We sell coding kits to clubs and schools, and our courses need a small robot that learners build and program themselves. Please design a round two-wheel robot chassis, complete with drive, power and control.

1. Volume: 200 kits a year, for dry indoor floors and tables.
2. Our mazes need it to turn on the spot inside a 170 mm circle and pass under a bar 65 mm above the floor.
3. Mass: 230 g at most with cells, without payload.
4. Payload: 150 g of add-on boards carried inside the body. They fix with M3 screws on a 10 mm pitch.
5. Speed: at least 0.15 m/s with the payload. Programs must be able to count each wheel's travel in steps of 1 mm or finer.
6. It must cross mat edges of 1.5 mm, ahead and astern.
7. Power: standard household-size rechargeable cells, charged outside the robot and changed without tools. One hour of driving per charge.
8. It must carry the Arduino Nano that our courses use, on its standard pins, and take a USB Mini-B plug (moulding up to 10.6 x 8.5 mm) without being opened. One switch cuts all power, and a light at the front shows that it is on.
9. Sensors with heads up to 8 mm square, fitted later, must be able to look at the floor and ahead.
10. Handling: a hand leaning on it with 50 N while it lies on its back; a 30 N sideways knock on anything besides the wheels that touches the floor; 30 N on the front light in a drop; 30 N to press a cell home.
11. Learners jam wheels and put cells in backwards. Neither may damage the kit.
12. Cost: under 45 euros a kit for parts and bought-in work.

We are a small filament-printing workshop. There is no budget for moulds, and one person assembles the kits with hand tools.

**Design reasoning**

**What the floor and the learners ask**

The robot may weigh 230 g and carries 150 g. I aim for 205 g, which makes 355 g in all, or 3.5 N on the floor. The tyres can pass on only as much torque as they grip, so grip sets the drive's useful limit. The harsher loads come from handling: 50 N on the upturned robot, and 30 N on its third support, the light and the cells.

I set the robot out on its back, floor side up, because that is how the 50 N meets it.

**Three points on the floor**

Two driven wheels share an axle through the centre of the disc, and one ball supports the tail 50 mm behind it. A second support at the nose would make four points, and on a mat edge these could lift a driven wheel. A swivelling castor needs room to swing round at each reversal; a ball doesn't.

The cells go on the ball's side. I estimate the centre of mass at 12 mm behind the axle empty. With the payload 25 mm behind the axle it is (205 x 12 + 150 x 25) / 355 = 17 mm. The ball then carries about 1.2 N and each wheel 1.1 N.

The 11 mm ball stands 2.5 mm off the plate, so it reaches 13.5 mm from the plate, while the 35 mm tyres reach 10 mm. The robot therefore runs 4 degrees nose down. An 8 mm ball would bring it nearly level, but would need a third more push at a 1.5 mm edge. I keep the larger ball and accept the slope.

**Motors that fit between the wheels**

Common plastic hobby gearmotors weigh about 30 g each. Two would add nearly 40 g and break the mass limit. N20 gearmotors of 10 x 12 mm weigh about 11 g with their encoders.

Across the axle there is a 51 mm controller, 8 mm each side for leads, then 27.4 mm of motor, gearbox and encoder shaft. That puts the gearbox faces 61 mm from the centre, and the body becomes 130 mm across.

- **Speed:** at 250:1 the wheel turns at 120 rpm free and about 100 rpm at rated load. A turn rolls 110 mm, which gives 0.22 and 0.18 m/s. Twice the reduction would give 0.11 m/s and fail.
- **Torque:** lifting a wheel over a 1.5 mm edge takes 1.1 N x 7.1 mm = 0.008 N m. A tyre with a friction coefficient of 1 slips at 1.1 N x 17.5 mm = 0.02 N m. The motor is rated at 0.054 N m.
- **Travel:** twelve encoder counts a motor turn make about 3,000 a wheel turn, or 0.04 mm each.
- **Jams:** the driver limits current at 0.2 V / 0.43 ohm = 0.47 A. A jammed 2.6 ohm winding then takes 0.56 W, and the wheel torque stops at 0.064 N m.

**Holding a gearmotor for a few cents**

Metal brackets with small screws would work, but the cost aim favours two cable ties per motor, pulled through the plate's own grid holes. Ties alone would let the motor creep. Printed cheeks therefore keep the gearbox in line, low stops take inward thrust, and the drum provides an outward pad and two ribs that hold the gearbox against the plate. The wheels press onto the 3 mm D shafts and overhang the gearbox face by 9.5 mm to their middle, with no bearing of their own.

**One plate and an open drum**

Everything electric sits on a 2.5 mm plate. A 40 mm drum, open at the top, surrounds it. A 2 mm lid across its 121 mm opening would add about 29 g, taking even the 205 g I aim for to 234 g, and would have to come off for every cell change.

On its back, the robot stands on the drum's rim. Take 50 N at the plate's centre, carried evenly by the drum's edge at 64 mm radius. The moment across the middle is 25 N x 41 mm = 1,025 N mm. Between the slots, 34 mm of width remains after the holes, so the stress is about 29 MPa, or 30 MPa with the plate's sparse core. PETG carries roughly 45 MPa. The sum leaves out the material beyond the slots, and also the peaks at the holes.

M3 clearance holes of 3.2 mm on a 10 mm pitch take the add-on boards. The two bays behind the motors carry 75 g each. Four 9.5 mm square cutouts look at the floor, and two 10 x 9 mm windows in the drum look ahead.

**Stacking the electronics**

Controller and cells side by side would fill the nose, where the sensors go. I stack them instead: 5 mm posts, the board, the Nano on 7 mm socket strips, then a deck with the cell holder. The stack ends 39.5 mm from the plate, just inside the drum.

Four AAA NiMH cells give 4.8 V and 1.0 Ah. AA cells would add about 56 g and are too thick for the 13 mm left above the deck. At rated load the robot draws 0.83 A, so 1.0 / 0.83 = 1.2 hours. A step-up converter keeps the Nano alive when the motors pull tired cells down. A resettable fuse and a diode deal with a wholly reversed set.

**Leads and plugs**

No lead crosses a moving joint. Each motor has one six-core lead. The lamp has a smaller connector series than the cells, so the battery plug can't enter its socket. Open cleats hold the lamp and battery leads. The drum carries no wiring and lifts off without unplugging.

**Making 200 a year**

A simple mould at perhaps 3,000 euros would add 15 euros to each of the first 200 kits, for one piece. Plate, drum, caster cup and battery deck are therefore filament prints in PETG, which stands warm motors better than PLA and springs enough for the ball's snap fit. Each has a flat face for the bed, and the drum's inner bosses and ribs stand on 45 degree undersides, so they need no support. Printed solid, these four would weigh 108 g. I therefore give the plate's core and the drum's wall a 10% filling, between solid 0.8 mm faces in the plate and one 0.45 mm line on each side of the drum's wall. That saves about 10 g in the plate and 24 g in the drum. Bosses, posts, pads, ribs, the lamp's rest and the screws' seats stay solid, as do the cup and the deck. The controller is a bought-in FR4 board. Motors, wheels, ball, holder and fasteners are stock.

**Assembly and service**

1. Melt six inserts into the plate; snap the ball into its cup and bolt the cup on.
2. Push in the lamp from inside. Press the wheels onto the gearmotors at the bench, then tie the motors down.
3. Fit the controller, Nano and plugs, then deck, holder and battery plug.
4. Lower the drum over the shafts, drive four screws and clip in the cells.

Cells change through the open top. Four screws release the drum. The Nano lies under the holder and deck, behind two screws and four more.

**Check against the brief**

- Workshop: met; no moulds, hand assembly. Volume: four kits a week; printing and assembly time are still to be worked out.
- Turning circle: met, 151 mm over the tyres' corners.
- Height: met, 57 mm at the tail rim with the nose-down slope.
- Mass: to be tested. I aim for 205 g. With solid prints the pieces would add up to about 240 g; the sparse filling saves 34 g and leaves about 206 g, before the leads and the controller's small parts.
- Payload: met, 75 g in each rear bay. The left bay must leave the USB plug's path free.
- Speed: met at rated load, 0.18 m/s; to be tested on nearly flat cells. Travel count: met, 0.04 mm.
- Mat edges: to be tested. The lowest point ahead of the wheels, the lamp, clears the floor by 4.2 mm; lifting the ball, ahead or astern, takes 0.94 x 1.2 N = 1.1 N, so the tyres need a friction coefficient of about 0.5.
- Cells and running time: tool-free change met; 1.2 hours by calculation, to be tested.
- Nano: met. Switch: met for the cells, but missed with USB: a plugged-in USB cable still feeds the Nano and the light. Question for the buyer, to be settled before release: may they stay live on the cable, or shall we take the USB supply diode off each Nano, which would then no longer run from USB alone? Still to be checked for the second choice: that the Nano's USB chip, live on the cable, doesn't feed them through its serial line. The model doesn't yet include the diode's removal. Light: to be tested; it points at the floor and shows as a glow under the nose. If that is too faint, the lamp must face ahead through the drum. USB: to be tested. The largest plug fits, 0.5 mm clear of the tyre, but the socket lies 39 mm inside the drum's outer face. If the plug can't be pushed home, an extension to the port must be added.
- Sensor views: met for the floor. Ahead, met at close range only: with the nose down, a sensor's axis meets the floor about 190 mm out.
- Hand load: to be tested. The plate sees 30 MPa, but even without holes it would sag 0.55 x 50 N x 64² / (2,000 MPa x 2.5³) = 3.6 mm, past the 0.5 mm gap under the cell holder. What holder and deck then carry must be worked out before release. Lamp: to be tested; the drum's rest bears about 13 MPa, but backs only the flange's outer edge; if the lamp tilts, the rest must back the inner edge too. Cell pressing: met by calculation; 30 N x 46 mm / 4 on a 25 mm strip of the deck gives 14 MPa, against 45 MPa. Tail knock: to be tested. Alone, the 1.2 mm floor of the caster's slit would see 69 MPa from 30 N x 8 mm; the bolted ears' share must be worked out, or the floor thickened.
- Jammed wheel: to be tested. The winding takes 0.56 W, against 0.36² x 2.6 = 0.34 W at its rated 0.36 A. Sense resistors of 0.56 ohm must replace the 0.43 ohm ones, for 0.36 A and 0.33 W. Reversed cells: to be tested. One backward cell leaves 2.4 V, which the diode doesn't catch, and the others charge it; the controller still needs a low-voltage cut-off.
- Cost: not costed. Ties, stock drives and prints without moulds serve it, but a priced parts list must confirm the 45 euros before release.

The trade-offs I accept: stops harder than about 0.4 g dip the nose, so programs should ramp the speed. About 60 g in the front bay with nothing behind tips the robot. The Nano's reset button lies under the deck, so the power switch does that job, with the USB cable out.

design.py (build123d, millimetres) builds the pieces and their assembly, and ends with product, the parts list, where each made piece names the folder of its shop programs. Its other words: bodies: what moves as one, the first standing still; joins: how the copies of a body hold; joints: a tree, each at 0 in the pose drawn; flexible: thin and springy; couples: gears, screws, belts and cables; cables: drawn only; order: each copy with the way it comes from, and how far; show: about six seconds of the product at work; slack: loose by nature, but captive; in_place: wound, tied or threaded where it sits; yearly: how many are made in a year; spec: the ratings, loads, sizes and flows of such a product; drives: what moves each axis; tools: tool points with their payload; unit: two parts of one bought reducer or screw. Part 1 of 2:

FILE: design.py
"""Round two-wheel robot chassis: a printed plate and drum, two N20 gearmotors and a ball caster.

It lies on its back, on the drum's rim: +z is the floor side, +y the caster end.
"""

import math
from collections import namedtuple

from build123d import *


UP = (Align.CENTER, Align.CENTER, Align.MIN)
DOWN = (Align.CENTER, Align.CENTER, Align.MAX)
SIDES = (-1, 1)
M3_CLEAR = 3.4
PILOT = 2.5  # for 2.9 mm thread-forming screws in PETG
LEAD_IN = 0.4
EDGE_BREAK = 0.3

# Drum
BODY_D = 130
DRUM_H = 40
WALL = 2.5
BORE_R = BODY_D / 2 - WALL
FLANGE_BORE, FLANGE_T = 121, 2
WINDOW_W, WINDOW_H = 10, 9
BOSS_D, BOSS_H, PILOT_DEEP = 8, 11, 12
NOTCH_W = 5  # lets the shaft pass as the drum goes on
PAD_W, PAD_H = 14, 11  # stops the gearbox outward
SADDLE_GAP = 7  # between the two ribs that back each gearbox, clear of its gears
REST_W, REST_CLEAR = 6, 0.9  # backs the lamp's flange, this far from its legs' middles
PORT_W, PORT_H, PORT_CORNER = 14, 14, 2.5  # passes a USB Mini-B plug, 10.6 x 8.5 at most
RELIEF_W, RELIEF_H, RELIEF_DEEP = 7, 9, 1  # clears the outer caster nut

# Plate
PLATE_T = 2.5
FLOOR_FACE = DRUM_H + PLATE_T
PITCH, GRID_D = 10, 3.2
GRID_ROWS = {0: (0, 1, 2, 4, 6), 1: (0, 1, 2, 4, 5, 6), 2: (0, 1, 2, 3, 4, 5), 3: (2, 3, 4, 5), 4: (0, 1, 2, 3), 5: (0,), 6: (0, 1)}  # one quarter
SLOT_L, SLOT_W, SLOT_OUT = 33, 10, 30
SQUARE, SQUARE_OUT, SQUARE_ANGLE = 9.5, 56, 22.5
MOTOR_WINDOW, MOTOR_WINDOW_OUT = 10, 50
SCREW_SQUARE = 80
LIP_W, LIP_H, LIP_PLAY, LIP_ANGLE, LIP_SPAN = 2, 2, 0.3, 27, 16  # centre the drum
CHEEK_L, CHEEK_T, CHEEK_H, CRADLE_PLAY = 9.2, 2, 4, 0.25  # gearbox cradle
BUTTRESS_X, BUTTRESS_L, BUTTRESS_W = 55, 6, 2.5  # backs each cheek between two grid holes
STOP_L, STOP_H, STOP_GAP = 3, 1.4, 10.2  # behind the gearbox's rear corners
POST_H, INSERT_D, INSERT_L, INSERT_HOLE = 5, 4, 4, 6  # posts for controller and deck
RIB_COUNT, RIB_L, RIB_T = 4, 9, 2  # under the controller, between the Nano's rows of pins
LAMP_CLEAT = (-5, -44)

# Leads, and the open cleats that they are pressed into
CORE_D, BATTERY_CORE_D = 0.8, 1.2
CLEAT_W, CLEAT_T, CLEAT_H, CLEAT_PLAY = 6, 3, 5.5, 0.2

# Caster
CASTER_Y, EAR_SPAN, EAR_D, EAR_T = 50, 20, 7, 2
CUP_D, CUP_FOOT_D, CUP_H, CUP_SHOULDER = 17, 17.6, 11, 1.5
BALL_D, BALL_Z, BALL_PLAY = 11, 8, 0.3
BARB = 0.3  # of the caster's jaws and the holder's clips
SLIT_W, SCALLOP_D = 3.6, 6.6
HINGE_L, HINGE_T = 14.4, 1.2  # the slit's floor between the screw heads

# N20 gearmotor, to the standard 10 x 12 frame: z runs out along the shaft from the gearbox's face
MOTOR_W, MOTOR_H = 12, 10
MOTOR_X = 61
AXLE_Z = DRUM_H - MOTOR_H / 2
GEARBOX_L, GEAR_PLATE_T, MID_PLATE_Z, MID_PLATE_T = 9, 0.8, -5.4, 0.7
GEAR_POSTS, GEAR_POST_D = ((4.4, 3.4), (-4.4, -3.4)), 2
FACE_HOLES, FACE_HOLE_D = 9, 1.6
BUSH_D, BUSH_H = 4, 0.7
SHAFT_D, SHAFT_FLAT, SHAFT_L, FLAT_FROM, JOURNAL_D = 3, 2.5, 10, 2, 0.8
RUN = 0.04  # play in the gearmotor's bearings
MODULE, PIN_D, PIN_ANGLE = 0.12, 0.7, 6
STAGES = ((13, 35), (12, 38), (12, 38), (13, 37), (12, 39))  # teeth of pinion and wheel, from the rotor out
WHEEL_LEVELS = ((-8.0, -7.1), (-6.8, -6.0), (-4.5, -3.7), (-3.4, -2.6), (-2.2, -1.0))  # each stage's wheel
CAN_L, CAN_WALL, CAP_T, CAP_SPIGOT, CAP_BOSS_D = 15, 0.4, 1.2, 2.2, 5
CAN_END = -GEARBOX_L - CAN_L
ROTOR_D, ROTOR_SHAFT_D, REAR_SHAFT_L, COMMUTATOR_D = 7.2, 1, 3.4, 2.2
STACK_FROM, STACK_L, COIL_D, COIL_END, AIR_GAP = -18.5, 7, 5.6, 1, 0.25
TERMINAL_SPAN, TERMINAL_W, TERMINAL_T = 7, 1.5, 0.3
ENCODER_T, ENCODER_TAB, HALL_OUT = 1, 15.5, 4
DISC_D, DISC_T = 6, 2
SH_W, SH_DEEP, SH_H, SH_PITCH, SH_PROUD = 8, 4.3, 2.9, 1, 2  # JST SH, six ways

# Stock 35 x 7 wheel for a 3 mm D shaft
TRACK = 141
TYRE_D, TYRE_W, SHOULDER_R = 35, 7, 2
RIBS, GROOVE_W, GROOVE_DEEP = 90, 0.5, 0.35
RIM_D, RIM_BORE, RIM_W = 29.5, 27, 6.5
BEAD_W, BEAD_H = 2.5, 0.8
SPOKE_W, SPOKE_BLEND = 2, 3.5
HUB_D, HUB_PROUD, HUB_GRIP = 7, 1.2, 0.05
SPOKE_ANGLES = (90, 40)  # left and right wheel, from +y toward +z

# Cable ties
TIE_W, TIE_T, TIE_STATIONS = 2.5, 1, (40, 50)
TIE_HEAD_L, TIE_HEAD_W, TIE_HEAD_H = 5, 4.8, 3.8
TIE_HEAD_AT, TIE_HEAD_MID = 8.5, -2

# Front lamp, a standard 3 mm LED. The robot runs 4 degrees nose down, and its dome then clears the floor by 4.2
LED_Y = -60
LED_D, LED_FLANGE_D, LED_FLANGE_T, LED_H, LED_LEAD_L, LED_LEAD = 3, 3.8, 1, 5.16, 4, 0.5
LED_HOLE_D = 2.95  # a push fit
LED_Z = DRUM_H - LED_FLANGE_T  # its flange lies inside the plate, not on the floor side, so that it passes sills and ramps

# Controller; its parts face the open top, so that its own x is the robot's -x
BOARD_W, BOARD_FRONT, BOARD_REAR, BOARD_T, BOARD_R = 51, -19, 30, 1.6, 2
BOARD_Z = DRUM_H - POST_H
BOARD_HOLE_D = 3.2
BOARD_SCREWS = ((-15, -15), (15, -15))
FRONT_LEGS = ((-15, 5), (15, 5))
REAR_LEGS = ((-23, 35), (23, 35))
NANO_AT, NANO_PINS, NANO_PITCH, NANO_ROWS, NANO_DRILL = (0, 20), 15, 2.54, 15.24, 1.0  # Arduino Nano
NANO_L, NANO_W, NANO_LIFT, NANO_T = 43.2, 17.8, 2.5, 1.6
STRIP_H, HEADER_PIN, HEADER_PIN_L, HEADER_TAIL = 7, 0.64, 6, 1.5  # socket strips and standard 2.54 mm pin headers
ICSP_X = NANO_PINS * NANO_PITCH / 2  # the Nano's upright 2 x 3 header, at the end away from the USB socket
USB_L, USB_W, USB_H, USB_PROUD = 9.2, 7.7, 4, 1.6  # USB Mini-B socket
USB_Z = BOARD_Z - BOARD_T - STRIP_H - NANO_LIFT - NANO_T - USB_H / 2
Series = namedtuple("Series", "pitch drill ends deep high offset proud")
PH = Series(pitch=2, drill=0.75, ends=3.9, deep=4.5, high=6, offset=0.55, proud=2)  # JST PH, for cells and motors
ZH = Series(pitch=1.5, drill=0.73, ends=3, deep=3.5, high=4.5, offset=0.45, proud=1.1)  # JST ZH, for the lamp: the cells' plug can't enter it
JST_WALL, JST_FLOOR, JST_KEY, JST_PIN = 0.5, 1.5, 1, 0.5
SOCKET_X, MOTOR_SOCKET_Y, SMALL_SOCKET_Y = 21.5, -4, -15
SWITCH_AT, SWITCH_PITCH, SWITCH_DRILL = (0, -9.5), 4.7, 1.8
SWITCH_L, SWITCH_W, SWITCH_H = 12.7, 6.6, 6.4
PLUG_GRIP = 0.04  # a plug's friction lock
LEG_L = 3  # of soldered parts

# Battery deck and holder for four AAA cells, on the caster's side
DECK_Z, DECK_T, DECK_EDGE, DECK_TAIL = 13, 2.4, 5, (17, 40)
DECK_BOSS_D, DECK_BOSS_H, DECK_PILOT = 5.5, 5.6, 1.9
CSK_D, CSK_SUNK, DECK_SCREW_L = 6.72, 1, 25  # ISO 10642 M3
ICSP_WINDOW = (5.5, 8.5)
DECK_CLEAT_X, DECK_CLEAT_YS = 25, (6.5, 26)
HOLDER_Y, HOLDER_L, HOLDER_W, HOLDER_H, HOLDER_WALL = 24.5, 53, 49, 12.5, 1.5
CELL_D, CELL_L, CELL_TIP_D, CELL_TIP_L = 10.3, 44.3, 3.7, 1.2  # IEC HR03
CELL_PITCH, CELL_Z, BAY_D, CLIP_X, CLIP_W = 11.5, 7.3, 10.6, 12, 6
CONTACT_T, CONTACT_W, BUTTON_H, LUG_D, LUG_PROUD = 0.4, 7, 0.6, 2, 1.2
SPRING_WIRE, SPRING_D, SPRING_TURNS, SPRING_PRESS = 0.5, 5, 4, 0.2  # 9 long when free
WALL_X = HOLDER_L / 2 - HOLDER_WALL
CELL_YS = [(k - 1.5) * CELL_PITCH for k in range(4)]
HOLDER_SCREWS = ((0, -CELL_PITCH), (0, CELL_PITCH))

# The two bays behind the motors carry the payload on their grid holes, between axle and caster
BAY_X, BAY_Y, PAYLOAD_KG = 40, 25, 0.15

PLATE_SCREWS = [(i * SCREW_SQUARE / 2, j * SCREW_SQUARE / 2) for i in SIDES for j in SIDES]
CASTER_SCREWS = [(0, CASTER_Y + s * EAR_SPAN / 2) for s in SIDES]
POSTS = BOARD_SCREWS + FRONT_LEGS + REAR_LEGS
GRID = sorted({(sx * i * PITCH, sy * j * PITCH) for j, row in GRID_ROWS.items() for i in row for sx in SIDES for sy in SIDES})
SOCKETS = {  # series, ways, place on the board, turn
    "battery": (PH, 2, (-SOCKET_X, SMALL_SOCKET_Y), -90),
    "left motor": (PH, 6, (SOCKET_X, MOTOR_SOCKET_Y), 90),
    "right motor": (PH, 6, (-SOCKET_X, MOTOR_SOCKET_Y), -90),
    "lamp": (ZH, 2, (SOCKET_X, SMALL_SOCKET_Y), 90),
}


def polar(radius, angle):
    return radius * math.cos(math.radians(angle)), radius * math.sin(math.radians(angle))


# The cluster gears ride in turn on two pins, whose places follow from the stages' centre distances.
REACH_A, REACH_AB, REACH_B = (MODULE * sum(STAGES[k]) / 2 for k in (0, 1, 4))
PIN_A = polar(REACH_A, PIN_ANGLE)
PIN_B = polar(REACH_B, PIN_ANGLE - math.degrees(math.acos((REACH_A**2 + REACH_B**2 - REACH_AB**2) / (2 * REACH_A * REACH_B))))
GEAR_AXES = ((0, 0), PIN_A, PIN_B, PIN_A, PIN_B, (0, 0))
RATIO = math.prod(wheel / pinion for pinion, wheel in STAGES)


# ---------------------------------------------------------------- made pieces


def cleat_outline(core_d):
    """A keyhole for two cores side by side; they are pressed in one at a time, through the slit toward +y."""
    with BuildSketch(mode=Mode.PRIVATE) as outline:
        Rectangle(CLEAT_W, CLEAT_H)
        Circle(core_d + CLEAT_PLAY, mode=Mode.SUBTRACT)
        Rectangle(core_d, CLEAT_H, align=(Align.CENTER, Align.MIN), mode=Mode.SUBTRACT)
    return outline.sketch


def make_plate():
    """z = 0 is the inner face; the floor side is +z."""
    with BuildPart() as plate:
        Cylinder(BODY_D / 2, PLATE_T, align=UP)
        chamfer(plate.edges().sort_by(Axis.Z)[-1], EDGE_BREAK)
        with BuildSketch():
            with Locations(*(p for p in GRID if p not in (*CASTER_SCREWS, (0, LED_Y)))):
                Circle(GRID_D / 2)
            with Locations((0, LED_Y)):
                Circle(LED_HOLE_D / 2)
            with Locations(*PLATE_SCREWS, *CASTER_SCREWS):
                Circle(M3_CLEAR / 2)
            with PolarLocations(SLOT_OUT, 4):
                SlotOverall(SLOT_L, SLOT_W, rotation=90)
            for side in SIDES:
                with PolarLocations(SQUARE_OUT, 2, start_angle=90 + side * SQUARE_ANGLE):
                    Rectangle(SQUARE, SQUARE)
            with PolarLocations(MOTOR_WINDOW_OUT, 2):
                Rectangle(MOTOR_WINDOW, MOTOR_WINDOW)
        extrude(amount=PLATE_T, mode=Mode.SUBTRACT)

        # Four lips that enter the drum's bore
        lip_r = BORE_R - LIP_PLAY
        for angle in (LIP_ANGLE, 180 - LIP_ANGLE, 180 + LIP_ANGLE, -LIP_ANGLE):
            with BuildSketch(Plane.XZ.rotated((0, 0, angle - LIP_SPAN / 2))):
                Polygon((lip_r - LIP_W, 0), (lip_r - LIP_W, -LIP_H), (lip_r - LEAD_IN, -LIP_H), (lip_r, LEAD_IN - LIP_H), (lip_r, 0), align=None)
            revolve(axis=Axis.Z, revolution_arc=LIP_SPAN)

        # Cheeks beside each gearbox keep it on the axle's line, and low stops behind it take the inward thrust
        inner, rear = MOTOR_W / 2 + CRADLE_PLAY, MOTOR_X - GEARBOX_L - CRADLE_PLAY
        outer = inner + CHEEK_T
        for start in (rear, -rear - CHEEK_L):
            with BuildSketch(Plane.YZ.offset(start)):
                Polygon((inner, 0), (inner, LEAD_IN - CHEEK_H), (inner + LEAD_IN, -CHEEK_H), (outer, -CHEEK_H), (outer, 0), align=None)
                mirror(about=Plane.YZ)
            extrude(amount=CHEEK_L)
        for side in SIDES:
            with BuildSketch(Plane.YZ.offset(side * BUTTRESS_X)):
                Polygon((outer, 0), (outer, -CHEEK_H), (outer + BUTTRESS_W, 0), align=None)
                mirror(about=Plane.YZ)
            extrude(amount=BUTTRESS_L / 2, both=True)
        with GridLocations(2 * rear - STOP_L, STOP_GAP / 2 + outer, 2, 2):
            Box(STOP_L, outer - STOP_GAP / 2, STOP_H, align=DOWN)

        # Posts with heat-set inserts for the controller and the deck
        with Locations(*POSTS):
            Cylinder(BOSS_D / 2, POST_H, align=DOWN)
        with Locations(Plane.XY.offset(-POST_H).reverse()):
            with Locations(*((x, -y) for x, y in POSTS)):
                CounterSinkHole(INSERT_D / 2, INSERT_D / 2 + EDGE_BREAK, INSERT_HOLE, 90)

        # Ribs back the controller where the Nano is pressed in
        with Locations(NANO_AT), GridLocations(PITCH, 0, RIB_COUNT, 1):
            Box(RIB_T, RIB_L, POST_H, align=DOWN)

        # The lamp's lead-in, and a cleat for its lead
        with Locations((0, LED_Y)):
            Cone(LED_HOLE_D / 2 + EDGE_BREAK / 2, LED_HOLE_D / 2, EDGE_BREAK, align=UP, mode=Mode.SUBTRACT)
        extrude(Plane((*LAMP_CLEAT, -CLEAT_H / 2), x_dir=(1, 0, 0), z_dir=(0, 1, 0)) * cleat_outline(CORE_D), amount=CLEAT_T / 2, both=True)
    return plate.part


def make_drum():
    with BuildPart() as drum:
        with BuildSketch(Plane.XZ):
            Polygon((FLANGE_BORE / 2, 0), (BODY_D / 2 - LEAD_IN, 0), (BODY_D / 2, LEAD_IN),
                    (BODY_D / 2, DRUM_H - EDGE_BREAK), (BODY_D / 2 - EDGE_BREAK, DRUM_H),  # the seam against the plate
                    (BORE_R + LEAD_IN, DRUM_H), (BORE_R, DRUM_H - LEAD_IN), (BORE_R, FLANGE_T), (FLANGE_BORE / 2, FLANGE_T), align=None)
        revolve(axis=Axis.Z)

        # Screw bosses on corbels that print without support
        boss_r, root_r = math.hypot(*PLATE_SCREWS[0]), BORE_R + WALL / 2
        tip_r = boss_r - BOSS_D / 2
        corbel = root_r - tip_r
        with BuildPart(mode=Mode.PRIVATE) as boss:
            with BuildSketch(Plane.XY.offset(DRUM_H)):
                with Locations((boss_r, 0)):
                    Circle(BOSS_D / 2)
                    Rectangle(root_r - boss_r, BOSS_D, align=(Align.MIN, Align.CENTER))
            extrude(amount=-BOSS_H - corbel)
            with BuildSketch(Plane.XZ):
                Polygon((tip_r, DRUM_H - BOSS_H), (root_r, DRUM_H - BOSS_H - corbel), (root_r, DRUM_H), (tip_r - 1, DRUM_H), (tip_r - 1, DRUM_H - BOSS_H + 1), align=None)
            extrude(amount=BOSS_D, both=True, mode=Mode.INTERSECT)
        with PolarLocations(0, 4, start_angle=45):
            add(boss.part)
        with Locations(*((x, y, DRUM_H) for x, y in PLATE_SCREWS)):
            CounterSinkHole(PILOT / 2, PILOT / 2 + LEAD_IN, PILOT_DEEP, 90)

        # A pad in front of each gearbox, with the notch for its shaft
        pad_x = MOTOR_X + CRADLE_PLAY
        with BuildSketch(Plane.XZ):
            Polygon((pad_x, DRUM_H - LEAD_IN), (pad_x, DRUM_H - PAD_H), (root_r, DRUM_H - PAD_H - root_r + pad_x), (root_r, DRUM_H), (pad_x + LEAD_IN, DRUM_H), align=None)
            mirror(about=Plane.YZ)
        extrude(amount=PAD_W / 2, both=True)
        with BuildSketch(Plane.YZ):
            SlotCenterPoint((0, DRUM_H), (0, AXLE_Z), NOTCH_W)
        extrude(amount=BODY_D / 2 + 1, both=True, mode=Mode.SUBTRACT)

        # Two ribs on each side hold the gearbox's plates against the floor plate: they take the wheel's load and torque off the ties
        seat_z, nose_x = DRUM_H - MOTOR_H, MOTOR_X - GEARBOX_L - CRADLE_PLAY
        for start in (SADDLE_GAP / 2, -PAD_W / 2):
            with BuildSketch(Plane.XZ.offset(start)):
                Polygon((nose_x, seat_z), (nose_x, seat_z - WALL), (root_r, seat_z - WALL - root_r + nose_x), (root_r, seat_z), align=None)
                mirror(about=Plane.YZ)
            extrude(amount=(PAD_W - SADDLE_GAP) / 2)

        # A rest shuts the lamp in. It also keys the drum: the wrong way round, it meets the outer caster screw
        rest_y, foot_z = LED_Y - REST_CLEAR, LED_Z - LED_LEAD_L
        with BuildSketch(Plane.YZ):
            Polygon((rest_y, LED_Z), (-root_r, LED_Z), (-root_r, foot_z - root_r - rest_y), (rest_y, foot_z), align=None)
        extrude(amount=REST_W / 2, both=True)

        # The port in line with the Nano's USB socket; its cut corners shorten the bridge in printing
        with BuildSketch(Plane.YZ) as port:
            with Locations((NANO_AT[1], USB_Z)):
                Rectangle(PORT_W, PORT_H)
            chamfer(port.vertices(), PORT_CORNER)
        extrude(amount=-BODY_D / 2, mode=Mode.SUBTRACT)

        # Sensor windows, in line with the plate's front cutouts
        with Locations((0, 0, DRUM_H)):
            for side in SIDES:
                with PolarLocations(BORE_R, 1, start_angle=side * SQUARE_ANGLE - 90):
                    Box(3 * WALL, WINDOW_W, WINDOW_H, align=DOWN, mode=Mode.SUBTRACT)
        with Locations((0, BORE_R, DRUM_H)):
            Box(RELIEF_W, 2 * RELIEF_DEEP, RELIEF_H, align=DOWN, mode=Mode.SUBTRACT)
    return drum.part


def make_caster_cup():
    """Two jaws on a foot with two ears. The foot gives under the slit as the ball snaps in; bolted down, it keeps the jaws shut."""
    seat_r, mouth_r = BALL_D / 2 + BALL_PLAY, BALL_D / 2 - BARB
    seat_z = BALL_Z + BALL_PLAY  # the ball bears on the bottom of its seat
    lip_z = seat_z + math.sqrt(seat_r**2 - mouth_r**2)
    with BuildPart() as cup:
        Cone(CUP_FOOT_D / 2, CUP_D / 2, CUP_H, align=UP)
        fillet(cup.edges().sort_by(Axis.Z)[-1], CUP_SHOULDER)
        with BuildSketch():
            SlotCenterToCenter(EAR_SPAN, EAR_D, rotation=90)
        extrude(amount=EAR_T)
        with BuildSketch(Plane.XZ):
            with BuildLine():
                RadiusArc((0, seat_z - seat_r), (mouth_r, lip_z), -seat_r)
                Polyline((mouth_r, lip_z), (mouth_r + CUP_H - lip_z, CUP_H), (0, CUP_H), (0, seat_z - seat_r))
            make_face()
        revolve(axis=Axis.Z, mode=Mode.SUBTRACT)
        # The lip fades out toward the slit, so that the jaws open by no more than the barb
        with BuildSketch(Plane.XY.offset(seat_z)):
            Ellipse(mouth_r - BALL_PLAY / 2, seat_r - BALL_PLAY / 2)
        extrude(amount=CUP_H, mode=Mode.SUBTRACT)
        with BuildSketch(Plane.XY.offset(EAR_T)):
            Rectangle(SLIT_W, EAR_SPAN)
            with GridLocations(0, EAR_SPAN, 1, 2):
                Circle(SCALLOP_D / 2)
        extrude(amount=CUP_H, mode=Mode.SUBTRACT)
        with Locations((0, 0, HINGE_T)):
            Box(SLIT_W, HINGE_L, EAR_T, align=UP, mode=Mode.SUBTRACT)
        with GridLocations(0, EAR_SPAN, 1, 2):
            Hole(M3_CLEAR / 2)
    return cup.part


def make_battery_deck():
    """z = 0 carries the holder; the front legs stand on the controller, the rear ones on the plate's posts."""
    with BuildPart() as deck:
        with BuildSketch():
            tail_x, tail_y = DECK_TAIL
            Polygon(FRONT_LEGS[0], (REAR_LEGS[1][0], FRONT_LEGS[1][1]), REAR_LEGS[1], (tail_x, tail_y), (-tail_x, tail_y), REAR_LEGS[0], align=None)
            offset(amount=DECK_EDGE)
            with Locations((ICSP_X, NANO_AT[1])):
                RectangleRounded(*ICSP_WINDOW, 1, mode=Mode.SUBTRACT)
        extrude(amount=DECK_T)
        # The battery lead runs in cleats on this side, so that the deck lies between it and the holder's lugs
        for y in DECK_CLEAT_YS:
            extrude(Plane.XZ.offset(-y) * Pos(DECK_CLEAT_X, DECK_T + CLEAT_H / 2) * cleat_outline(BATTERY_CORE_D), amount=CLEAT_T / 2, both=True)
        with Locations(*FRONT_LEGS):
            Cylinder(BOSS_D / 2, BOARD_Z - BOARD_T - DECK_Z, align=UP)
        with Locations(*REAR_LEGS):
            Cylinder(BOSS_D / 2, BOARD_Z - DECK_Z, align=UP)
        with Locations(*((x, HOLDER_Y + y) for x, y in HOLDER_SCREWS)):
            Cylinder(DECK_BOSS_D / 2, DECK_BOSS_H, align=UP)
            Hole(DECK_PILOT / 2)
        with Locations(Plane.XY.offset(CSK_SUNK).reverse()):
            with Locations(*((x, -y) for x, y in FRONT_LEGS + REAR_LEGS)):
                CounterSinkHole(M3_CLEAR / 2, CSK_D / 2, counter_sink_angle=90)
    return deck.part


def make_controller_board():
    """The bare board, with the holes of the parts that are pieces of their own."""
    with BuildPart() as board:
        with BuildSketch():
            with Locations((0, (BOARD_FRONT + BOARD_REAR) / 2)):
                RectangleRounded(BOARD_W, BOARD_REAR - BOARD_FRONT, BOARD_R)
        extrude(amount=BOARD_T)
        with Locations(*BOARD_SCREWS, *FRONT_LEGS):
            Hole(BOARD_HOLE_D / 2)
        with Locations(NANO_AT), GridLocations(NANO_PITCH, NANO_ROWS, NANO_PINS, 2):
            Hole(NANO_DRILL / 2)
        with Locations(SWITCH_AT), GridLocations(SWITCH_PITCH, 0, 3, 1):
            Hole(SWITCH_DRILL / 2)
        for series, ways, place, turn in SOCKETS.values():
            with Locations(Location(place, turn)), GridLocations(series.pitch, 0, ways, 1):
                Hole(series.drill / 2)
    return board.part


# ---------------------------------------------------------------- the bought gearmotor


def gear_outline(teeth):
    pitch_r = MODULE * teeth / 2
    flank = ((pitch_r - 1.25 * MODULE, 0.7 * MODULE), (pitch_r, 0.7 * MODULE), (pitch_r + MODULE, 0.25 * MODULE))
    tooth = [(r, -half) for r, half in flank] + list(reversed(flank))
    with BuildSketch(mode=Mode.PRIVATE) as outline:
        Polygon(*(polar(r, 360 * k / teeth + math.degrees(half / r)) for k in range(teeth) for r, half in tooth), align=None)
    return outline.sketch


def can_outline(inset=0.0):
    with BuildSketch(mode=Mode.PRIVATE) as outline:
        Circle(MOTOR_W / 2 - inset)
        Rectangle(MOTOR_W, MOTOR_H - 2 * inset, mode=Mode.INTERSECT)
    return outline.sketch


def d_bore():
    """A press fit on the standard 3 mm D shaft, its flat toward -x."""
    with BuildSketch(mode=Mode.PRIVATE) as outline:
        Circle((SHAFT_D - HUB_GRIP) / 2)
        with Locations((SHAFT_D - SHAFT_FLAT + HUB_GRIP / 2, 0)):
            Rectangle(SHAFT_D, SHAFT_D, mode=Mode.INTERSECT)
    return outline.sketch


def stack_outline():
    """Three poles: hub, webs and shoes."""
    with BuildSketch(mode=Mode.PRIVATE) as outline:
        Circle(ROTOR_D / 2)
        Circle(COIL_D / 2 + 0.2, mode=Mode.SUBTRACT)
        with PolarLocations(ROTOR_D / 2, 3, start_angle=60):
            Rectangle(3, 1.2, mode=Mode.SUBTRACT)
        with PolarLocations(0, 3):
            Rectangle(COIL_D / 2 + 0.4, 1.2, align=(Align.MIN, Align.CENTER))
        Circle(COMMUTATOR_D / 2)
    return outline.sketch


def make_gearbox_frame():
    with BuildPart() as frame:
        for level in (-GEAR_PLATE_T, -GEARBOX_L):
            with BuildSketch(Plane.XY.offset(level)):
                RectangleRounded(MOTOR_W, MOTOR_H, 0.6)
            extrude(amount=GEAR_PLATE_T)
        with BuildSketch(Plane.XY.offset(MID_PLATE_Z)):
            RectangleRounded(MOTOR_W, MOTOR_H, 0.6)
            Polygon((1.3, 1.9), (1.3, -0.6), (0.4, -1.4), (-2.8, -1.4), (-2.8, -MOTOR_H), (MOTOR_W, -MOTOR_H), (MOTOR_W, 1.9), align=None, mode=Mode.SUBTRACT)
        extrude(amount=MID_PLATE_T)
        with Locations(*GEAR_POSTS):
            Cylinder(GEAR_POST_D / 2, GEARBOX_L, align=DOWN)
        Cylinder(BUSH_D / 2, BUSH_H, align=UP)
        with Locations(PIN_A, PIN_B):
            Hole(PIN_D / 2)
        Hole((JOURNAL_D + RUN) / 2)
        Hole((SHAFT_D + RUN) / 2, GEAR_PLATE_T)
        with GridLocations(FACE_HOLES, 0, 2, 1):
            Hole(FACE_HOLE_D / 2, GEAR_PLATE_T)
        with Locations((0, 0, -GEARBOX_L)):
            Hole(BUSH_D / 2, GEAR_PLATE_T)
    return frame.part


def make_gear_pin():
    with BuildPart() as pin:
        Cylinder(PIN_D / 2, GEARBOX_L, align=DOWN)
    return pin.part


def make_cluster_gear(stage):
    """The wheel of one stage and the pinion of the next."""
    low, high = WHEEL_LEVELS[stage]
    with BuildPart() as gear:
        extrude(Pos(0, 0, low) * gear_outline(STAGES[stage][1]), amount=high - low)
        extrude(Pos(0, 0, high) * gear_outline(STAGES[stage + 1][0]), amount=WHEEL_LEVELS[stage + 1][1] + 0.1 - high)
        Hole((PIN_D + RUN) / 2, GEARBOX_L)
    return gear.part


def make_output_shaft():
    low, high = WHEEL_LEVELS[-1]
    with BuildPart() as shaft:
        with Locations((0, 0, high)):
            Cylinder(SHAFT_D / 2, SHAFT_L - high, align=UP)
        chamfer(shaft.edges().sort_by(Axis.Z)[-1], 0.3)
        with Locations((SHAFT_D / 2 - SHAFT_FLAT, 0, FLAT_FROM)):
            Box(1, SHAFT_D, SHAFT_L, align=(Align.MAX, Align.CENTER, Align.MIN), mode=Mode.SUBTRACT)
        extrude(Pos(0, 0, low) * gear_outline(STAGES[-1][1]), amount=high - low)
        with Locations((0, 0, MID_PLATE_Z)):
            Cylinder(JOURNAL_D / 2, low - MID_PLATE_Z, align=UP)
    return shaft.part


def make_motor_can():
    with BuildPart() as can:
        extrude(Pos(0, 0, -GEARBOX_L) * can_outline(), amount=CAP_T - CAN_L)
        chamfer(can.faces().sort_by(Axis.Z)[-1].edges(), 0.3)
        extrude(Pos(0, 0, -GEARBOX_L - CAN_WALL) * can_outline(CAN_WALL), amount=-CAN_L, mode=Mode.SUBTRACT)
        with Locations((0, 0, -GEARBOX_L)):
            Cylinder(BUSH_D / 2, BUSH_H, align=UP)
            Hole((ROTOR_SHAFT_D + RUN) / 2, 1)
        # Two lanced ribs in each flat locate the magnets
        for side in SIDES:
            with BuildSketch(Plane.XZ.offset(side * MOTOR_H / 2)):
                with Locations((0, STACK_FROM + STACK_L / 2 - 1)), GridLocations(3.6, 0, 2, 1):
                    SlotOverall(4.5, 0.7, rotation=90)
            extrude(amount=CAN_WALL / 2, both=True, mode=Mode.SUBTRACT)
    return can.part


def make_field_magnet():
    with BuildPart() as magnet:
        with BuildSketch(Plane.XY.offset(STACK_FROM - COIL_END)):
            add(can_outline(CAN_WALL))
            Circle(ROTOR_D / 2 + AIR_GAP, mode=Mode.SUBTRACT)
            with Locations((2.2, 0)):
                Rectangle(MOTOR_W, MOTOR_H, align=(Align.MIN, Align.CENTER), mode=Mode.INTERSECT)
        extrude(amount=STACK_L + 2 * COIL_END)
    return magnet.part


def make_end_cap():
    with BuildPart() as cap:
        extrude(Pos(0, 0, CAN_END) * can_outline(), amount=CAP_T)
        extrude(Pos(0, 0, CAN_END + CAP_T) * can_outline(CAN_WALL), amount=CAP_SPIGOT)
        extrude(Pos(0, 0, CAN_END + CAP_T) * can_outline(CAN_WALL + 0.8), amount=CAP_SPIGOT, mode=Mode.SUBTRACT)
        with Locations((0, 0, CAN_END)):
            Cylinder(CAP_BOSS_D / 2, ENCODER_T, align=DOWN)
            Hole((ROTOR_SHAFT_D + RUN) / 2, 2 * CAP_T)
            with GridLocations(TERMINAL_SPAN, 0, 2, 1):
                Box(TERMINAL_T, TERMINAL_W, CAP_T, align=UP, mode=Mode.SUBTRACT)
    return cap.part


def make_brush():
    """A terminal, and the leaf that runs from it to the commutator."""
    x, touch = TERMINAL_SPAN / 2, COMMUTATOR_D / 2
    with BuildPart() as brush:
        with Locations((x, 0, CAN_END - ENCODER_T - 0.6)):
            Box(TERMINAL_T, TERMINAL_W, ENCODER_T + CAP_T + CAP_SPIGOT, align=UP)
        with BuildSketch(Plane.XY.offset(CAN_END + CAP_T + 0.6)):
            near, far = x - TERMINAL_T / 2, x + TERMINAL_T / 2
            Polygon((far, 0), (far, touch + 0.2), (-0.8, touch + 0.2), (-0.8, touch), (near, touch), (near, 0), align=None)
        extrude(amount=1)
    return brush.part


def make_motor_rotor():
    low, high = WHEEL_LEVELS[0]
    with BuildPart() as rotor:
        with Locations((0, 0, low)):
            Cylinder(ROTOR_SHAFT_D / 2, low - CAN_END + REAR_SHAFT_L, align=DOWN)
        extrude(Pos(0, 0, low - 0.1) * gear_outline(STAGES[0][0]), amount=high - low + 0.2)
        extrude(Pos(0, 0, STACK_FROM) * stack_outline(), amount=STACK_L)
    return rotor.part


def make_rotor_winding():
    """Three coils and the commutator."""
    with BuildPart() as winding:
        with BuildSketch(Plane.XY.offset(STACK_FROM - COIL_END)):
            Circle(COIL_D / 2)
            with PolarLocations(COIL_D / 2, 3, start_angle=60):
                Rectangle(2.4, 0.5, mode=Mode.SUBTRACT)
        extrude(amount=STACK_L + 2 * COIL_END)
        extrude(Pos(0, 0, STACK_FROM) * stack_outline(), amount=STACK_L, mode=Mode.SUBTRACT)
        with Locations((0, 0, CAN_END + CAP_T + 0.2)):
            Cylinder(COMMUTATOR_D / 2, STACK_FROM - CAN_END - CAP_T - COIL_END, align=UP)
        Hole(ROTOR_SHAFT_D / 2, -CAN_END)
    return winding.part


def make_encoder_board():
    """Soldered on the motor's terminals, with two Hall latches a quarter turn apart."""
    with BuildPart() as board:
        with BuildSketch(Plane.XY.offset(CAN_END)):
            with Locations(((MOTOR_W / 2 - ENCODER_TAB) / 2, 0)):
                RectangleRounded(MOTOR_W / 2 + ENCODER_TAB, MOTOR_H - 0.4, 1.5)
            Circle(CAP_BOSS_D / 2, mode=Mode.SUBTRACT)
            with GridLocations(TERMINAL_SPAN, 0, 2, 1):
                Rectangle(TERMINAL_T, TERMINAL_W, mode=Mode.SUBTRACT)
        extrude(amount=-ENCODER_T)
        with Locations((0, 0, CAN_END - ENCODER_T)), PolarLocations(HALL_OUT, 2, start_angle=135, angular_range=180):
            Box(1.3, 2.9, 1, align=DOWN)
    return board.part


def make_magnet_disc():
    with BuildPart() as disc:
        with Locations((0, 0, CAN_END - REAR_SHAFT_L + 0.1)):
            Cylinder(DISC_D / 2, DISC_T, align=UP)
        chamfer(disc.edges().filter_by(GeomType.CIRCLE), 0.3)
        Hole(ROTOR_SHAFT_D / 2, REAR_SHAFT_L - CAN_END)
    return disc.part


def make_encoder_socket():
    """z = 0 is its mouth; -y lies on the board."""
    with BuildPart() as socket:
        Box(SH_W, SH_H, SH_DEEP, align=DOWN)
        with Locations((0, 0.2)):
            Box(SH_W - 1, SH_H - 1, SH_DEEP - 1.3, align=DOWN, mode=Mode.SUBTRACT)
    return socket.part


def make_encoder_plug():
    with BuildPart() as plug:
        with Locations((0, 0.2)):
            Box(SH_W - 1 + PLUG_GRIP, SH_H - 1 + PLUG_GRIP, SH_DEEP - 1.3, align=DOWN)
            Box(SH_W, SH_H - 0.6, SH_PROUD, align=UP)
    return plug.part


# ---------------------------------------------------------------- other bought pieces


def make_wheel_hub():
    """z = 0 is the wheel's middle plane, +z outward; a spoke lies on +x."""
    with BuildPart() as hub:
        Cylinder(RIM_D / 2, RIM_W)
        Cylinder(RIM_D / 2 + BEAD_H, BEAD_W)
        with BuildSketch() as openings:
            Circle(RIM_BORE / 2)
            with PolarLocations(0, 3):
                Rectangle(RIM_D, SPOKE_W, align=(Align.MIN, Align.CENTER), mode=Mode.SUBTRACT)
            corners = openings.vertices().sort_by_distance((0, 0, 0))
            fillet(corners[3:], SPOKE_BLEND)
            Circle(HUB_D / 2, mode=Mode.SUBTRACT)
        extrude(amount=RIM_W, both=True, mode=Mode.SUBTRACT)
        with Locations((0, 0, -RIM_W / 2)):
            Cylinder(HUB_D / 2 - 0.5, HUB_PROUD, align=DOWN)
        extrude(Pos(0, 0, MOTOR_X + SHAFT_L - TRACK / 2) * d_bore(), amount=-SHAFT_L, mode=Mode.SUBTRACT)
        with Locations((0, 0, -RIM_W / 2 - HUB_PROUD)):
            Cone(SHAFT_D / 2 + 0.3, SHAFT_D / 2 - 0.6, 0.9, align=UP, mode=Mode.SUBTRACT)
        Hole(0.8)
    return hub.part


def make_tyre():
    with BuildPart() as tyre:
        with BuildSketch(Plane.XZ) as section:
            with Locations((RIM_D / 2, 0)):
                Rectangle((TYRE_D - RIM_D) / 2, TYRE_W, align=(Align.MIN, Align.CENTER))
                fillet(section.vertices().group_by(Axis.X)[-1], SHOULDER_R)
                Rectangle(2 * BEAD_H, BEAD_W, mode=Mode.SUBTRACT)
        revolve(axis=Axis.Z)
        with PolarLocations(TYRE_D / 2, RIBS):
            Box(2 * GROOVE_DEEP, GROOVE_W, TYRE_W, mode=Mode.SUBTRACT)
    return tyre.part


def make_cable_tie(head_at):
    """As pulled tight round the can and through two grid holes; z is the motor's axis, +y the floor side."""
    half = PITCH - math.sqrt(GRID_D**2 - TIE_W**2) / 2 + 0.02
    inner, top, r = MOTOR_H / 2, MOTOR_H / 2 + PLATE_T, MOTOR_W / 2
    tangent = polar(r, math.degrees(math.atan2(inner, half) - math.acos(r / math.hypot(half, inner))))
    heel = (math.sqrt(r**2 - inner**2), -inner)
    with BuildPart() as tie:
        with BuildSketch():
            with BuildLine():
                Polyline((0, top), (half, top), (half, inner), tangent)
                RadiusArc(tangent, heel, r)
                Line(heel, (0, -inner))
                mirror(about=Plane.YZ)
            held = make_face()
            offset(amount=TIE_T - 0.04)
            add(held, mode=Mode.SUBTRACT)
        extrude(amount=TIE_W / 2, both=True)
        with BuildPart(Location((head_at, top + TIE_HEAD_H / 2, 0))) as head:
            Box(TIE_HEAD_L, TIE_HEAD_H, TIE_HEAD_W)
            fillet(head.edges().filter_by(Axis.Y), 1.3)
            fillet(head.faces().sort_by(Axis.Y)[-1].edges(), 0.6)
        # The pawl's window, with the trimmed tail in it
        with Locations((head_at, top + TIE_HEAD_H, 0)):
            Box(2.2, 1.6, TIE_W + 0.3, mode=Mode.SUBTRACT)
            with Locations((0.4, -0.4, 0)):
                Box(TIE_T, 1.4, TIE_W)
    return tie.part


def make_ball():
    with BuildPart() as ball:
        Sphere(BALL_D / 2)
    return ball.part


def make_lamp():
    with BuildPart() as lamp:
        Cylinder(LED_D / 2, LED_H, align=UP)
        fillet(lamp.edges().sort_by(Axis.Z)[-1], LED_D / 2 - 0.05)
        Cylinder(LED_FLANGE_D / 2, LED_FLANGE_T, align=UP)
        with GridLocations(LED_D - LED_LEAD, 0, 2, 1):
            Box(LED_LEAD, LED_LEAD, LED_LEAD_L, align=DOWN)
    return lamp.part


def make_pan_screw(d, length, head_d, head_h, point):
    """Cross-recessed pan head; point is the length of the tapered tip."""
    tip_r = max(d / 2 - point, 0.1 * d)
    with BuildPart() as screw:
        with BuildSketch(Plane.XZ):
            with BuildLine():
                Polyline((0.29 * head_d, head_h), (0, head_h), (0, -length), (tip_r, -length), (d / 2, point - length), (d / 2, 0), (head_d / 2, 0), (head_d / 2, 0.45 * head_h))
                TangentArc((head_d / 2, 0.45 * head_h), (0.29 * head_d, head_h), tangent=(0, 1))
            make_face()
        revolve(axis=Axis.Z)
        for plane in (Plane.XZ, Plane.YZ):
            with BuildSketch(plane):
                Polygon((-0.27 * head_d, head_h), (-0.08 * head_d, 0.3 * head_h), (0.08 * head_d, 0.3 * head_h), (0.27 * head_d, head_h), align=None)
            extrude(amount=0.065 * head_d, both=True, mode=Mode.SUBTRACT)
    return screw.part


def make_deck_screw():
    """ISO 10642 M3"""
    with BuildPart() as screw:
        Cylinder(1.5, DECK_SCREW_L, align=DOWN)
        chamfer(screw.edges().sort_by(Axis.Z)[0], 0.3)
        Cone(1.5, CSK_D / 2, CSK_D / 2 - 1.5, align=DOWN)
        with BuildSketch():
            RegularPolygon(1, 6, major_radius=False)
        extrude(amount=-1.3, mode=Mode.SUBTRACT)
    return screw.part


def make_nut():
    """ISO 4032 M3"""
    with BuildPart() as nut:
        Cylinder(3.2, 2.4, align=UP)
        chamfer(nut.edges().filter_by(GeomType.CIRCLE), 0.4)
        with BuildSketch():
            RegularPolygon(2.75, 6, major_radius=False)
        extrude(amount=2.4, mode=Mode.INTERSECT)
        Hole(1.5)
    return nut.part


def make_insert():
    with BuildPart() as insert:
        Cylinder(INSERT_D / 2, INSERT_L, align=DOWN)
        Hole(1.5)
    return insert.part


def make_nano():
    """As sold: on its two pin headers, with the USB socket toward +x and the ICSP header toward -x."""
    with BuildPart() as nano:
        with GridLocations(0, NANO_ROWS, 1, 2):
            Box(NANO_PINS * NANO_PITCH, NANO_PITCH, NANO_LIFT, align=UP)
        with Locations((0, 0, NANO_LIFT)):
            Box(NANO_L, NANO_W, NANO_T, align=UP)
        with Locations((0, 0, -HEADER_PIN_L)), GridLocations(NANO_PITCH, NANO_ROWS, NANO_PINS, 2):
            Box(HEADER_PIN, HEADER_PIN, HEADER_PIN_L + NANO_LIFT + NANO_T + HEADER_TAIL, align=UP)
        with Locations((0, 0, NANO_LIFT + NANO_T)):
            with Locations((4, 0)):
                Box(7, 7, 1, rotation=(0, 0, 45), align=UP)
            with Locations((-7, 0)):
                Box(3.5, 6, 2, align=UP)
            with Locations((-ICSP_X, 0)):
                Box(2 * NANO_PITCH, 3 * NANO_PITCH, NANO_LIFT, align=UP)
                with GridLocations(NANO_PITCH, NANO_PITCH, 2, 3):
                    Box(HEADER_PIN, HEADER_PIN, NANO_LIFT + HEADER_PIN_L, align=UP)
            with Locations((NANO_L / 2 + USB_PROUD - USB_L / 2, 0)):
                Box(USB_L, USB_W, USB_H, align=UP)
            with Locations((NANO_L / 2 - 1, 0, 0.4)):
                Box(6, 6.9, 3.1, align=UP, mode=Mode.SUBTRACT)
    return nano.part


def make_socket_strip():
    with BuildPart() as strip:
        Box(NANO_PINS * NANO_PITCH, NANO_PITCH, STRIP_H, align=UP)
        with GridLocations(NANO_PITCH, 0, NANO_PINS, 1):
            Box(0.6, 0.4, LEG_L, align=DOWN)
            with Locations((0, 0, STRIP_H)):
                Box(HEADER_PIN - PLUG_GRIP, HEADER_PIN - PLUG_GRIP, HEADER_PIN_L + 0.3, align=DOWN, mode=Mode.SUBTRACT)
    return strip.part


def make_power_switch():
    with BuildPart() as switch:
        Box(SWITCH_L, SWITCH_W, SWITCH_H, align=UP)
        with Locations((0, 0, SWITCH_H)):
            Box(7, 3.8, 0.5, align=DOWN, mode=Mode.SUBTRACT)
        with Locations((-1.5, 0, SWITCH_H - 0.5)):
            Box(3.6, 3.6, 4.5, align=UP)
        with GridLocations(SWITCH_PITCH, 0, 3, 1):
            Box(0.76, 1.27, LEG_L, align=DOWN)
    return switch.part


def make_socket(series, ways):
    """JST, top entry; the slot in its wall keys the plug."""
    length = (ways - 1) * series.pitch + series.ends
    with BuildPart() as socket:
        with Locations((0, -series.offset)):
            Box(length, series.deep, series.high, align=UP)
        with Locations((0, -series.offset, JST_FLOOR)):
            Box(length - 2 * JST_WALL, series.deep - 2 * JST_WALL, series.high, align=UP, mode=Mode.SUBTRACT)
            with Locations((0, series.deep / 2)):
                Box(JST_KEY, 2 * JST_WALL, series.high, align=UP, mode=Mode.SUBTRACT)
        with Locations((0, 0, -LEG_L)), GridLocations(series.pitch, 0, ways, 1):
            Box(JST_PIN, JST_PIN, LEG_L + series.high - 1, align=UP)
    return socket.part


def make_plug(series, ways):
    length = (ways - 1) * series.pitch + series.ends
    with BuildPart() as plug:
        with Locations((0, -series.offset, JST_FLOOR)):
            Box(length - 2 * JST_WALL + PLUG_GRIP, series.deep - 2 * JST_WALL + PLUG_GRIP, series.high - JST_FLOOR, align=UP)
            with Locations((0, series.deep / 2 - JST_WALL)):
                Box(JST_KEY, 2 * JST_WALL, series.high - JST_FLOOR, align=UP)
        with Locations((0, -series.offset, series.high)):
            Box(length, series.deep, series.proud, align=UP)
        with GridLocations(series.pitch, 0, ways, 1):
            Box(JST_PIN, JST_PIN, series.high - 0.5, align=UP, mode=Mode.SUBTRACT)
    return plug.part


def make_cell_holder():
    """z = 0 is its back; two rows of clips reach past the cells' middles."""
    with BuildPart() as holder:
        with BuildSketch():
            RectangleRounded(HOLDER_L, HOLDER_W, 1)
        extrude(amount=HOLDER_H)
        with Locations((0, 0, HOLDER_WALL)):
            Box(2 * WALL_X, HOLDER_W - 2 * HOLDER_WALL, HOLDER_H, align=UP, mode=Mode.SUBTRACT)
            with GridLocations(2 * CLIP_X, 0, 2, 1):
                Box(CLIP_W, HOLDER_W - 2 * HOLDER_WALL, CELL_Z + 3 - HOLDER_WALL, align=UP)
        with BuildSketch(Plane.YZ):
            with Locations(*((y, CELL_Z) for y in CELL_YS)):
                Circle(BAY_D / 2)
                Rectangle(CELL_D - 2 * BARB, HOLDER_H, align=(Align.CENTER, Align.MIN))
        extrude(amount=WALL_X, both=True, mode=Mode.SUBTRACT)
        with BuildSketch(Plane.YZ.offset(-WALL_X)):
            with Locations((CELL_YS[0], CELL_Z), (CELL_YS[-1], CELL_Z)):
                Circle(LUG_D / 2)
        extrude(amount=-HOLDER_WALL, mode=Mode.SUBTRACT)
        with Locations(*HOLDER_SCREWS):
            Hole(1.2)
    return holder.part


def make_contact(spring_at=None, button_at=None):
    """A plate on the holder's end wall: spring and button together link two cells, either alone ends in a solder lug."""
    linked = spring_at is not None and button_at is not None
    reach = 2 * WALL_X - CELL_L - CONTACT_T - BUTTON_H + SPRING_PRESS
    with BuildPart() as contact:
        Box(CONTACT_W + CELL_PITCH * linked, CONTACT_W, CONTACT_T, align=UP)
        if not linked:
            Cylinder(LUG_D / 2, HOLDER_WALL + LUG_PROUD, align=DOWN)
        if button_at is not None:
            with Locations((button_at, 0, CONTACT_T)):
                Cone(2.2, 1.6, BUTTON_H, align=UP)
        if spring_at is not None:
            rise = reach - CONTACT_T - SPRING_WIRE / 2 - 0.1
            coil = Edge.make_helix(rise / SPRING_TURNS, rise, SPRING_D / 2, center=(spring_at, 0, CONTACT_T + 0.1))
            with BuildSketch(Plane(coil @ 0, z_dir=coil % 0)):
                Circle(SPRING_WIRE / 2)
            sweep(path=coil, is_frenet=True)
    return contact.part


def make_cell():
    with BuildPart() as cell:
        Cylinder(CELL_D / 2, CELL_L - CELL_TIP_L, align=UP)
        chamfer(cell.edges().filter_by(GeomType.CIRCLE), 0.4)
        Cylinder(CELL_TIP_D / 2, CELL_L, align=UP)
    return cell.part


# ---------------------------------------------------------------- places

FLIP = Rot(0, 180, 0)
MOTORS = [Plane((s * MOTOR_X, 0, AXLE_Z), x_dir=(0, 1, 0), z_dir=(s, 0, 0)).location for s in SIDES]
ENCODER_MOUTH = Plane((-ENCODER_TAB, 0, CAN_END + SH_H / 2), x_dir=(0, -1, 0), z_dir=(-1, 0, 0)).location
BOARD_AT = Pos(0, 0, BOARD_Z) * FLIP
ON_BOARD = BOARD_AT * Pos(0, 0, BOARD_T)
SOCKET_AT = {name: ON_BOARD * Location(place, turn) for name, (_, _, place, turn) in SOCKETS.items()}
HOLDER_AT = Pos(0, HOLDER_Y, DECK_Z) * FLIP
BALL_AT = (0, CASTER_Y, FLOOR_FACE + BALL_Z)


def gear_places(side):
    """Rotor, four cluster gears and output shaft of one gearmotor, each turned so that its teeth mesh with the next."""
    turns = [SIDES[side] * SPOKE_ANGLES[side]]
    for stage in reversed(range(len(STAGES))):
        (pinion, wheel), (px, py), (wx, wy) = STAGES[stage], GEAR_AXES[stage], GEAR_AXES[stage + 1]
        toward = math.degrees(math.atan2(py - wy, px - wx))
        turns.insert(0, (toward + 180 + 180 / pinion + (toward - turns[0]) * wheel / pinion) % 360)
    return [MOTORS[side] * Location(axis, turn) for axis, turn in zip(GEAR_AXES, turns)]


def tie_place(x, way):
    return Plane((x, 0, AXLE_Z), x_dir=(0, way, 0), z_dir=(way, 0, 0)).location


def on_end_wall(end, y, lift=0.0):
    """On the inside of one of the holder's end walls, looking along the cells."""
    return HOLDER_AT * Plane((end * (WALL_X - lift), y, CELL_Z), x_dir=(0, 1, 0), z_dir=(-end, 0, 0)).location

GEARS = [gear_places(side) for side in (0, 1)]
WHEELS = [train[-1] * Pos(0, 0, TRACK / 2 - MOTOR_X) for train in GEARS]
CELLS = [on_end_wall((-1) ** k, y, 2 * WALL_X - CELL_L - CONTACT_T - BUTTON_H) for k, y in enumerate(CELL_YS)]
LINKS = [on_end_wall((-1) ** k, y + CELL_PITCH / 2) for k, y in enumerate(CELL_YS[:-1])]

if __name__ == "__main__":
    frame, pin, shaft = make_gearbox_frame(), make_gear_pin(), make_output_shaft()
    clusters = [make_cluster_gear(stage) for stage in range(4)]
    can, magnet, cap, brush = make_motor_can(), make_field_magnet(), make_end_cap(), make_brush()
    rotor, winding, disc = make_motor_rotor(), make_rotor_winding(), make_magnet_disc()
    encoder, encoder_socket, encoder_plug = make_encoder_board(), make_encoder_socket(), make_encoder_plug()
    hub, tyre, tie = make_wheel_hub(), make_tyre(), make_cable_tie(TIE_HEAD_AT)
    plate_screw, holder_screw = make_pan_screw(2.9, 13, 5.5, 2.4, 2.3), make_pan_screw(2.2, 6.5, 4.2, 1.8, 1.8)
    caster_screw, board_screw = make_pan_screw(3, 10, 5.6, 2.4, 0.35), make_pan_screw(3, 6, 5.6, 2.4, 0.35)
    deck_screw, nut, insert, cell, strip = make_deck_screw(), make_nut(), make_insert(), make_cell(), make_socket_strip()
    socket6, plug6 = make_socket(PH, 6), make_plug(PH, 6)
    link = make_contact(-CELL_PITCH / 2, CELL_PITCH / 2)
    inner_tie, outer_tie = TIE_STATIONS
    assembly = Compound(children=[
        Pos(0, 0, DRUM_H) * make_plate(),  # Plate-1
        Pos(0, 0, 0) * make_drum(),  # Drum-1
        *[Pos(x, y, FLOOR_FACE) * Rot(0, 0, 40) * plate_screw for x, y in PLATE_SCREWS],  # Plate screw
        Pos(0, CASTER_Y, FLOOR_FACE) * make_caster_cup(),  # Caster cup-1
        Pos(BALL_AT) * make_ball(),  # Ball-1
        *[Pos(x, y, FLOOR_FACE + EAR_T) * caster_screw for x, y in CASTER_SCREWS],  # Caster screw
        *[Pos(x, y, DRUM_H) * FLIP * nut for x, y in CASTER_SCREWS],  # Caster nut
        Pos(0, LED_Y, LED_Z) * make_lamp(),  # Lamp-1
        *[at * frame for at in MOTORS],  # Gearbox frame
        *[at * Pos(xy) * pin for at in MOTORS for xy in (PIN_A, PIN_B)],  # Gear pin
        *[train[1] * clusters[0] for train in GEARS],  # First gear
        *[train[2] * clusters[1] for train in GEARS],  # Second gear
        *[train[3] * clusters[2] for train in GEARS],  # Third gear
        *[train[4] * clusters[3] for train in GEARS],  # Fourth gear
        *[train[5] * shaft for train in GEARS],  # Output shaft
        *[at * can for at in MOTORS],  # Motor can
        *[at * Rot(0, 0, turn) * magnet for at in MOTORS for turn in (0, 180)],  # Field magnet
        *[at * cap for at in MOTORS],  # End cap
        *[at * Rot(0, 0, turn) * brush for at in MOTORS for turn in (0, 180)],  # Brush
        *[train[0] * rotor for train in GEARS],  # Motor rotor
        *[train[0] * winding for train in GEARS],  # Rotor winding
        *[train[0] * disc for train in GEARS],  # Magnet disc
        *[at * encoder for at in MOTORS],  # Encoder board
        *[at * ENCODER_MOUTH * encoder_socket for at in MOTORS],  # Encoder socket
        *[at * ENCODER_MOUTH * encoder_plug for at in MOTORS],  # Encoder plug
        *[tie_place(x, way) * tie for x, way in ((-inner_tie, -1), (inner_tie, 1), (outer_tie, 1))],  # Cable tie
        tie_place(-outer_tie, 1) * make_cable_tie(TIE_HEAD_MID),  # Outer left cable tie-1
        *[at * hub for at in WHEELS],  # Wheel hub
        *[at * tyre for at in WHEELS],  # Tyre
        *[Pos(x, y, BOARD_Z) * FLIP * insert for x, y in POSTS],  # Insert
        BOARD_AT * make_controller_board(),  # Controller board-1
        *[ON_BOARD * Pos(NANO_AT) * Pos(0, s * NANO_ROWS / 2) * strip for s in SIDES],  # Socket strip
        ON_BOARD * Pos(*NANO_AT, STRIP_H) * make_nano(),  # Arduino Nano-1
        ON_BOARD * Pos(SWITCH_AT) * make_power_switch(),  # Power switch-1
        *[SOCKET_AT[name] * socket6 for name in ("left motor", "right motor")],  # Motor socket
        *[SOCKET_AT[name] * plug6 for name in ("left motor", "right motor")],  # Motor plug
        SOCKET_AT["battery"] * make_socket(PH, 2),  # Two-way socket-1
        SOCKET_AT["battery"] * make_plug(PH, 2),  # Two-way plug-1
        SOCKET_AT["lamp"] * make_socket(ZH, 2),  # Lamp socket-1
        SOCKET_AT["lamp"] * make_plug(ZH, 2),  # Lamp plug-1
        *[ON_BOARD * Pos(xy) * board_screw for xy in BOARD_SCREWS],  # Board screw
        Pos(0, 0, DECK_Z) * make_battery_deck(),  # Battery deck-1
        *[Pos(x, y, DECK_Z + CSK_SUNK) * FLIP * deck_screw for x, y in FRONT_LEGS + REAR_LEGS],  # Deck screw
        HOLDER_AT * make_cell_holder(),  # Cell holder-1
        *[HOLDER_AT * Pos(x, y, HOLDER_WALL) * holder_screw for x, y in HOLDER_SCREWS],  # Holder screw
        *[at * link for at in LINKS],  # Link contact
        on_end_wall(-1, CELL_YS[0]) * make_contact(button_at=0),  # Plus contact-1
        on_end_wall(-1, CELL_YS[-1]) * make_contact(spring_at=0),  # Minus contact-1
        *[at * cell for at in CELLS],  # Cell
    ])


# ---------------------------------------------------------------- wiring

MOTOR_CORES = ("red", "white", "blue", "yellow", "green", "black")  # winding, winding, 5 V, A, B, ground
LOOP_Z = 20.5  # the level that the leads hang down to from the plugs


def point(place, *local):
    return [round(v, 2) for v in (place * Pos(*local)).position]


def plug_ways(name):
    """Where the cores enter a controller plug, from its first way to its last."""
    series, ways, _, _ = SOCKETS[name]
    return [point(SOCKET_AT[name], (k - (ways - 1) / 2) * series.pitch, 0, series.high + series.proud) for k in range(ways)]


def core(d, colour, *stations):
    return {"d": d, "finish": f"{colour} plastic", "through": [["chassis", list(at), list(way)] for at, way in stations]}


def motor_lead(side):
    """Six cores side by side: forward out of the encoder, round below the disc and up into the controller."""
    s, cores = SIDES[side], []
    for k, end in enumerate(plug_ways(("left motor", "right motor")[side])):
        across = (k - 2.5) * SH_PITCH
        x, y, z = point(MOTORS[side] * ENCODER_MOUTH, -across, 0.2, SH_PROUD)
        lift = z - AXLE_Z
        cores.append(core(CORE_D, MOTOR_CORES[k],
                          ((x, y, z), (0, -1, 0)),
                          ((x, y - 7.5 - 1.2 * lift, AXLE_Z - 7), (0, 0, -1)),
                          ((s * 32, y + 1 - 2 * lift, LOOP_Z + 1), (-s, 1.5, -0.4)),
                          ((end[0] + s * 4, end[1] - 2, LOOP_Z), (-s, 0.8, 0)),
                          (end, (0, 0, 1))))
    return cores


def battery_lead():
    """Each core is soldered and sleeved on its own lug, goes round the deck's edge and runs forward in the cleats."""
    ahead, cleat_z = (0, -1, 0), DECK_Z + DECK_T + CLEAT_H / 2
    front, rear = DECK_CLEAT_YS
    cores = []
    for k, (end, cell_y) in enumerate(zip(plug_ways("battery"), (CELL_YS[0], CELL_YS[-1]))):
        x, y, z = point(on_end_wall(-1, cell_y), 0, 0, -HOLDER_WALL - LUG_PROUD - BATTERY_CORE_D / 2)
        lane = DECK_CLEAT_X - SIDES[k] * BATTERY_CORE_D / 2
        plus = [((x, y, z), (0, 1, 0)), ((x + 0.5, y + 7, z), (0, 1, 0)), ((x + 1, y + 13, DECK_Z - 1), (0, 0, 1)), ((x - 0.5, y + 7, cleat_z), (-0.4, -1, 0))]
        minus = [((x, y, z), (0, 0, 1)), ((x, y, cleat_z - 6), (0, 0, 1)), ((x, y - 6, cleat_z), ahead), ((DECK_CLEAT_X, rear, cleat_z), ahead)]
        cores.append(core(BATTERY_CORE_D, ("red", "black")[k], *(plus, minus)[k],
                          *(((lane, front + mouth * CLEAT_T / 2, cleat_z), ahead) for mouth in (1, -1)),
                          ((end[0] + 1 - k, end[1] + 7, cleat_z - k), ahead),
                          (end, (0, 0, 1))))
    return cores
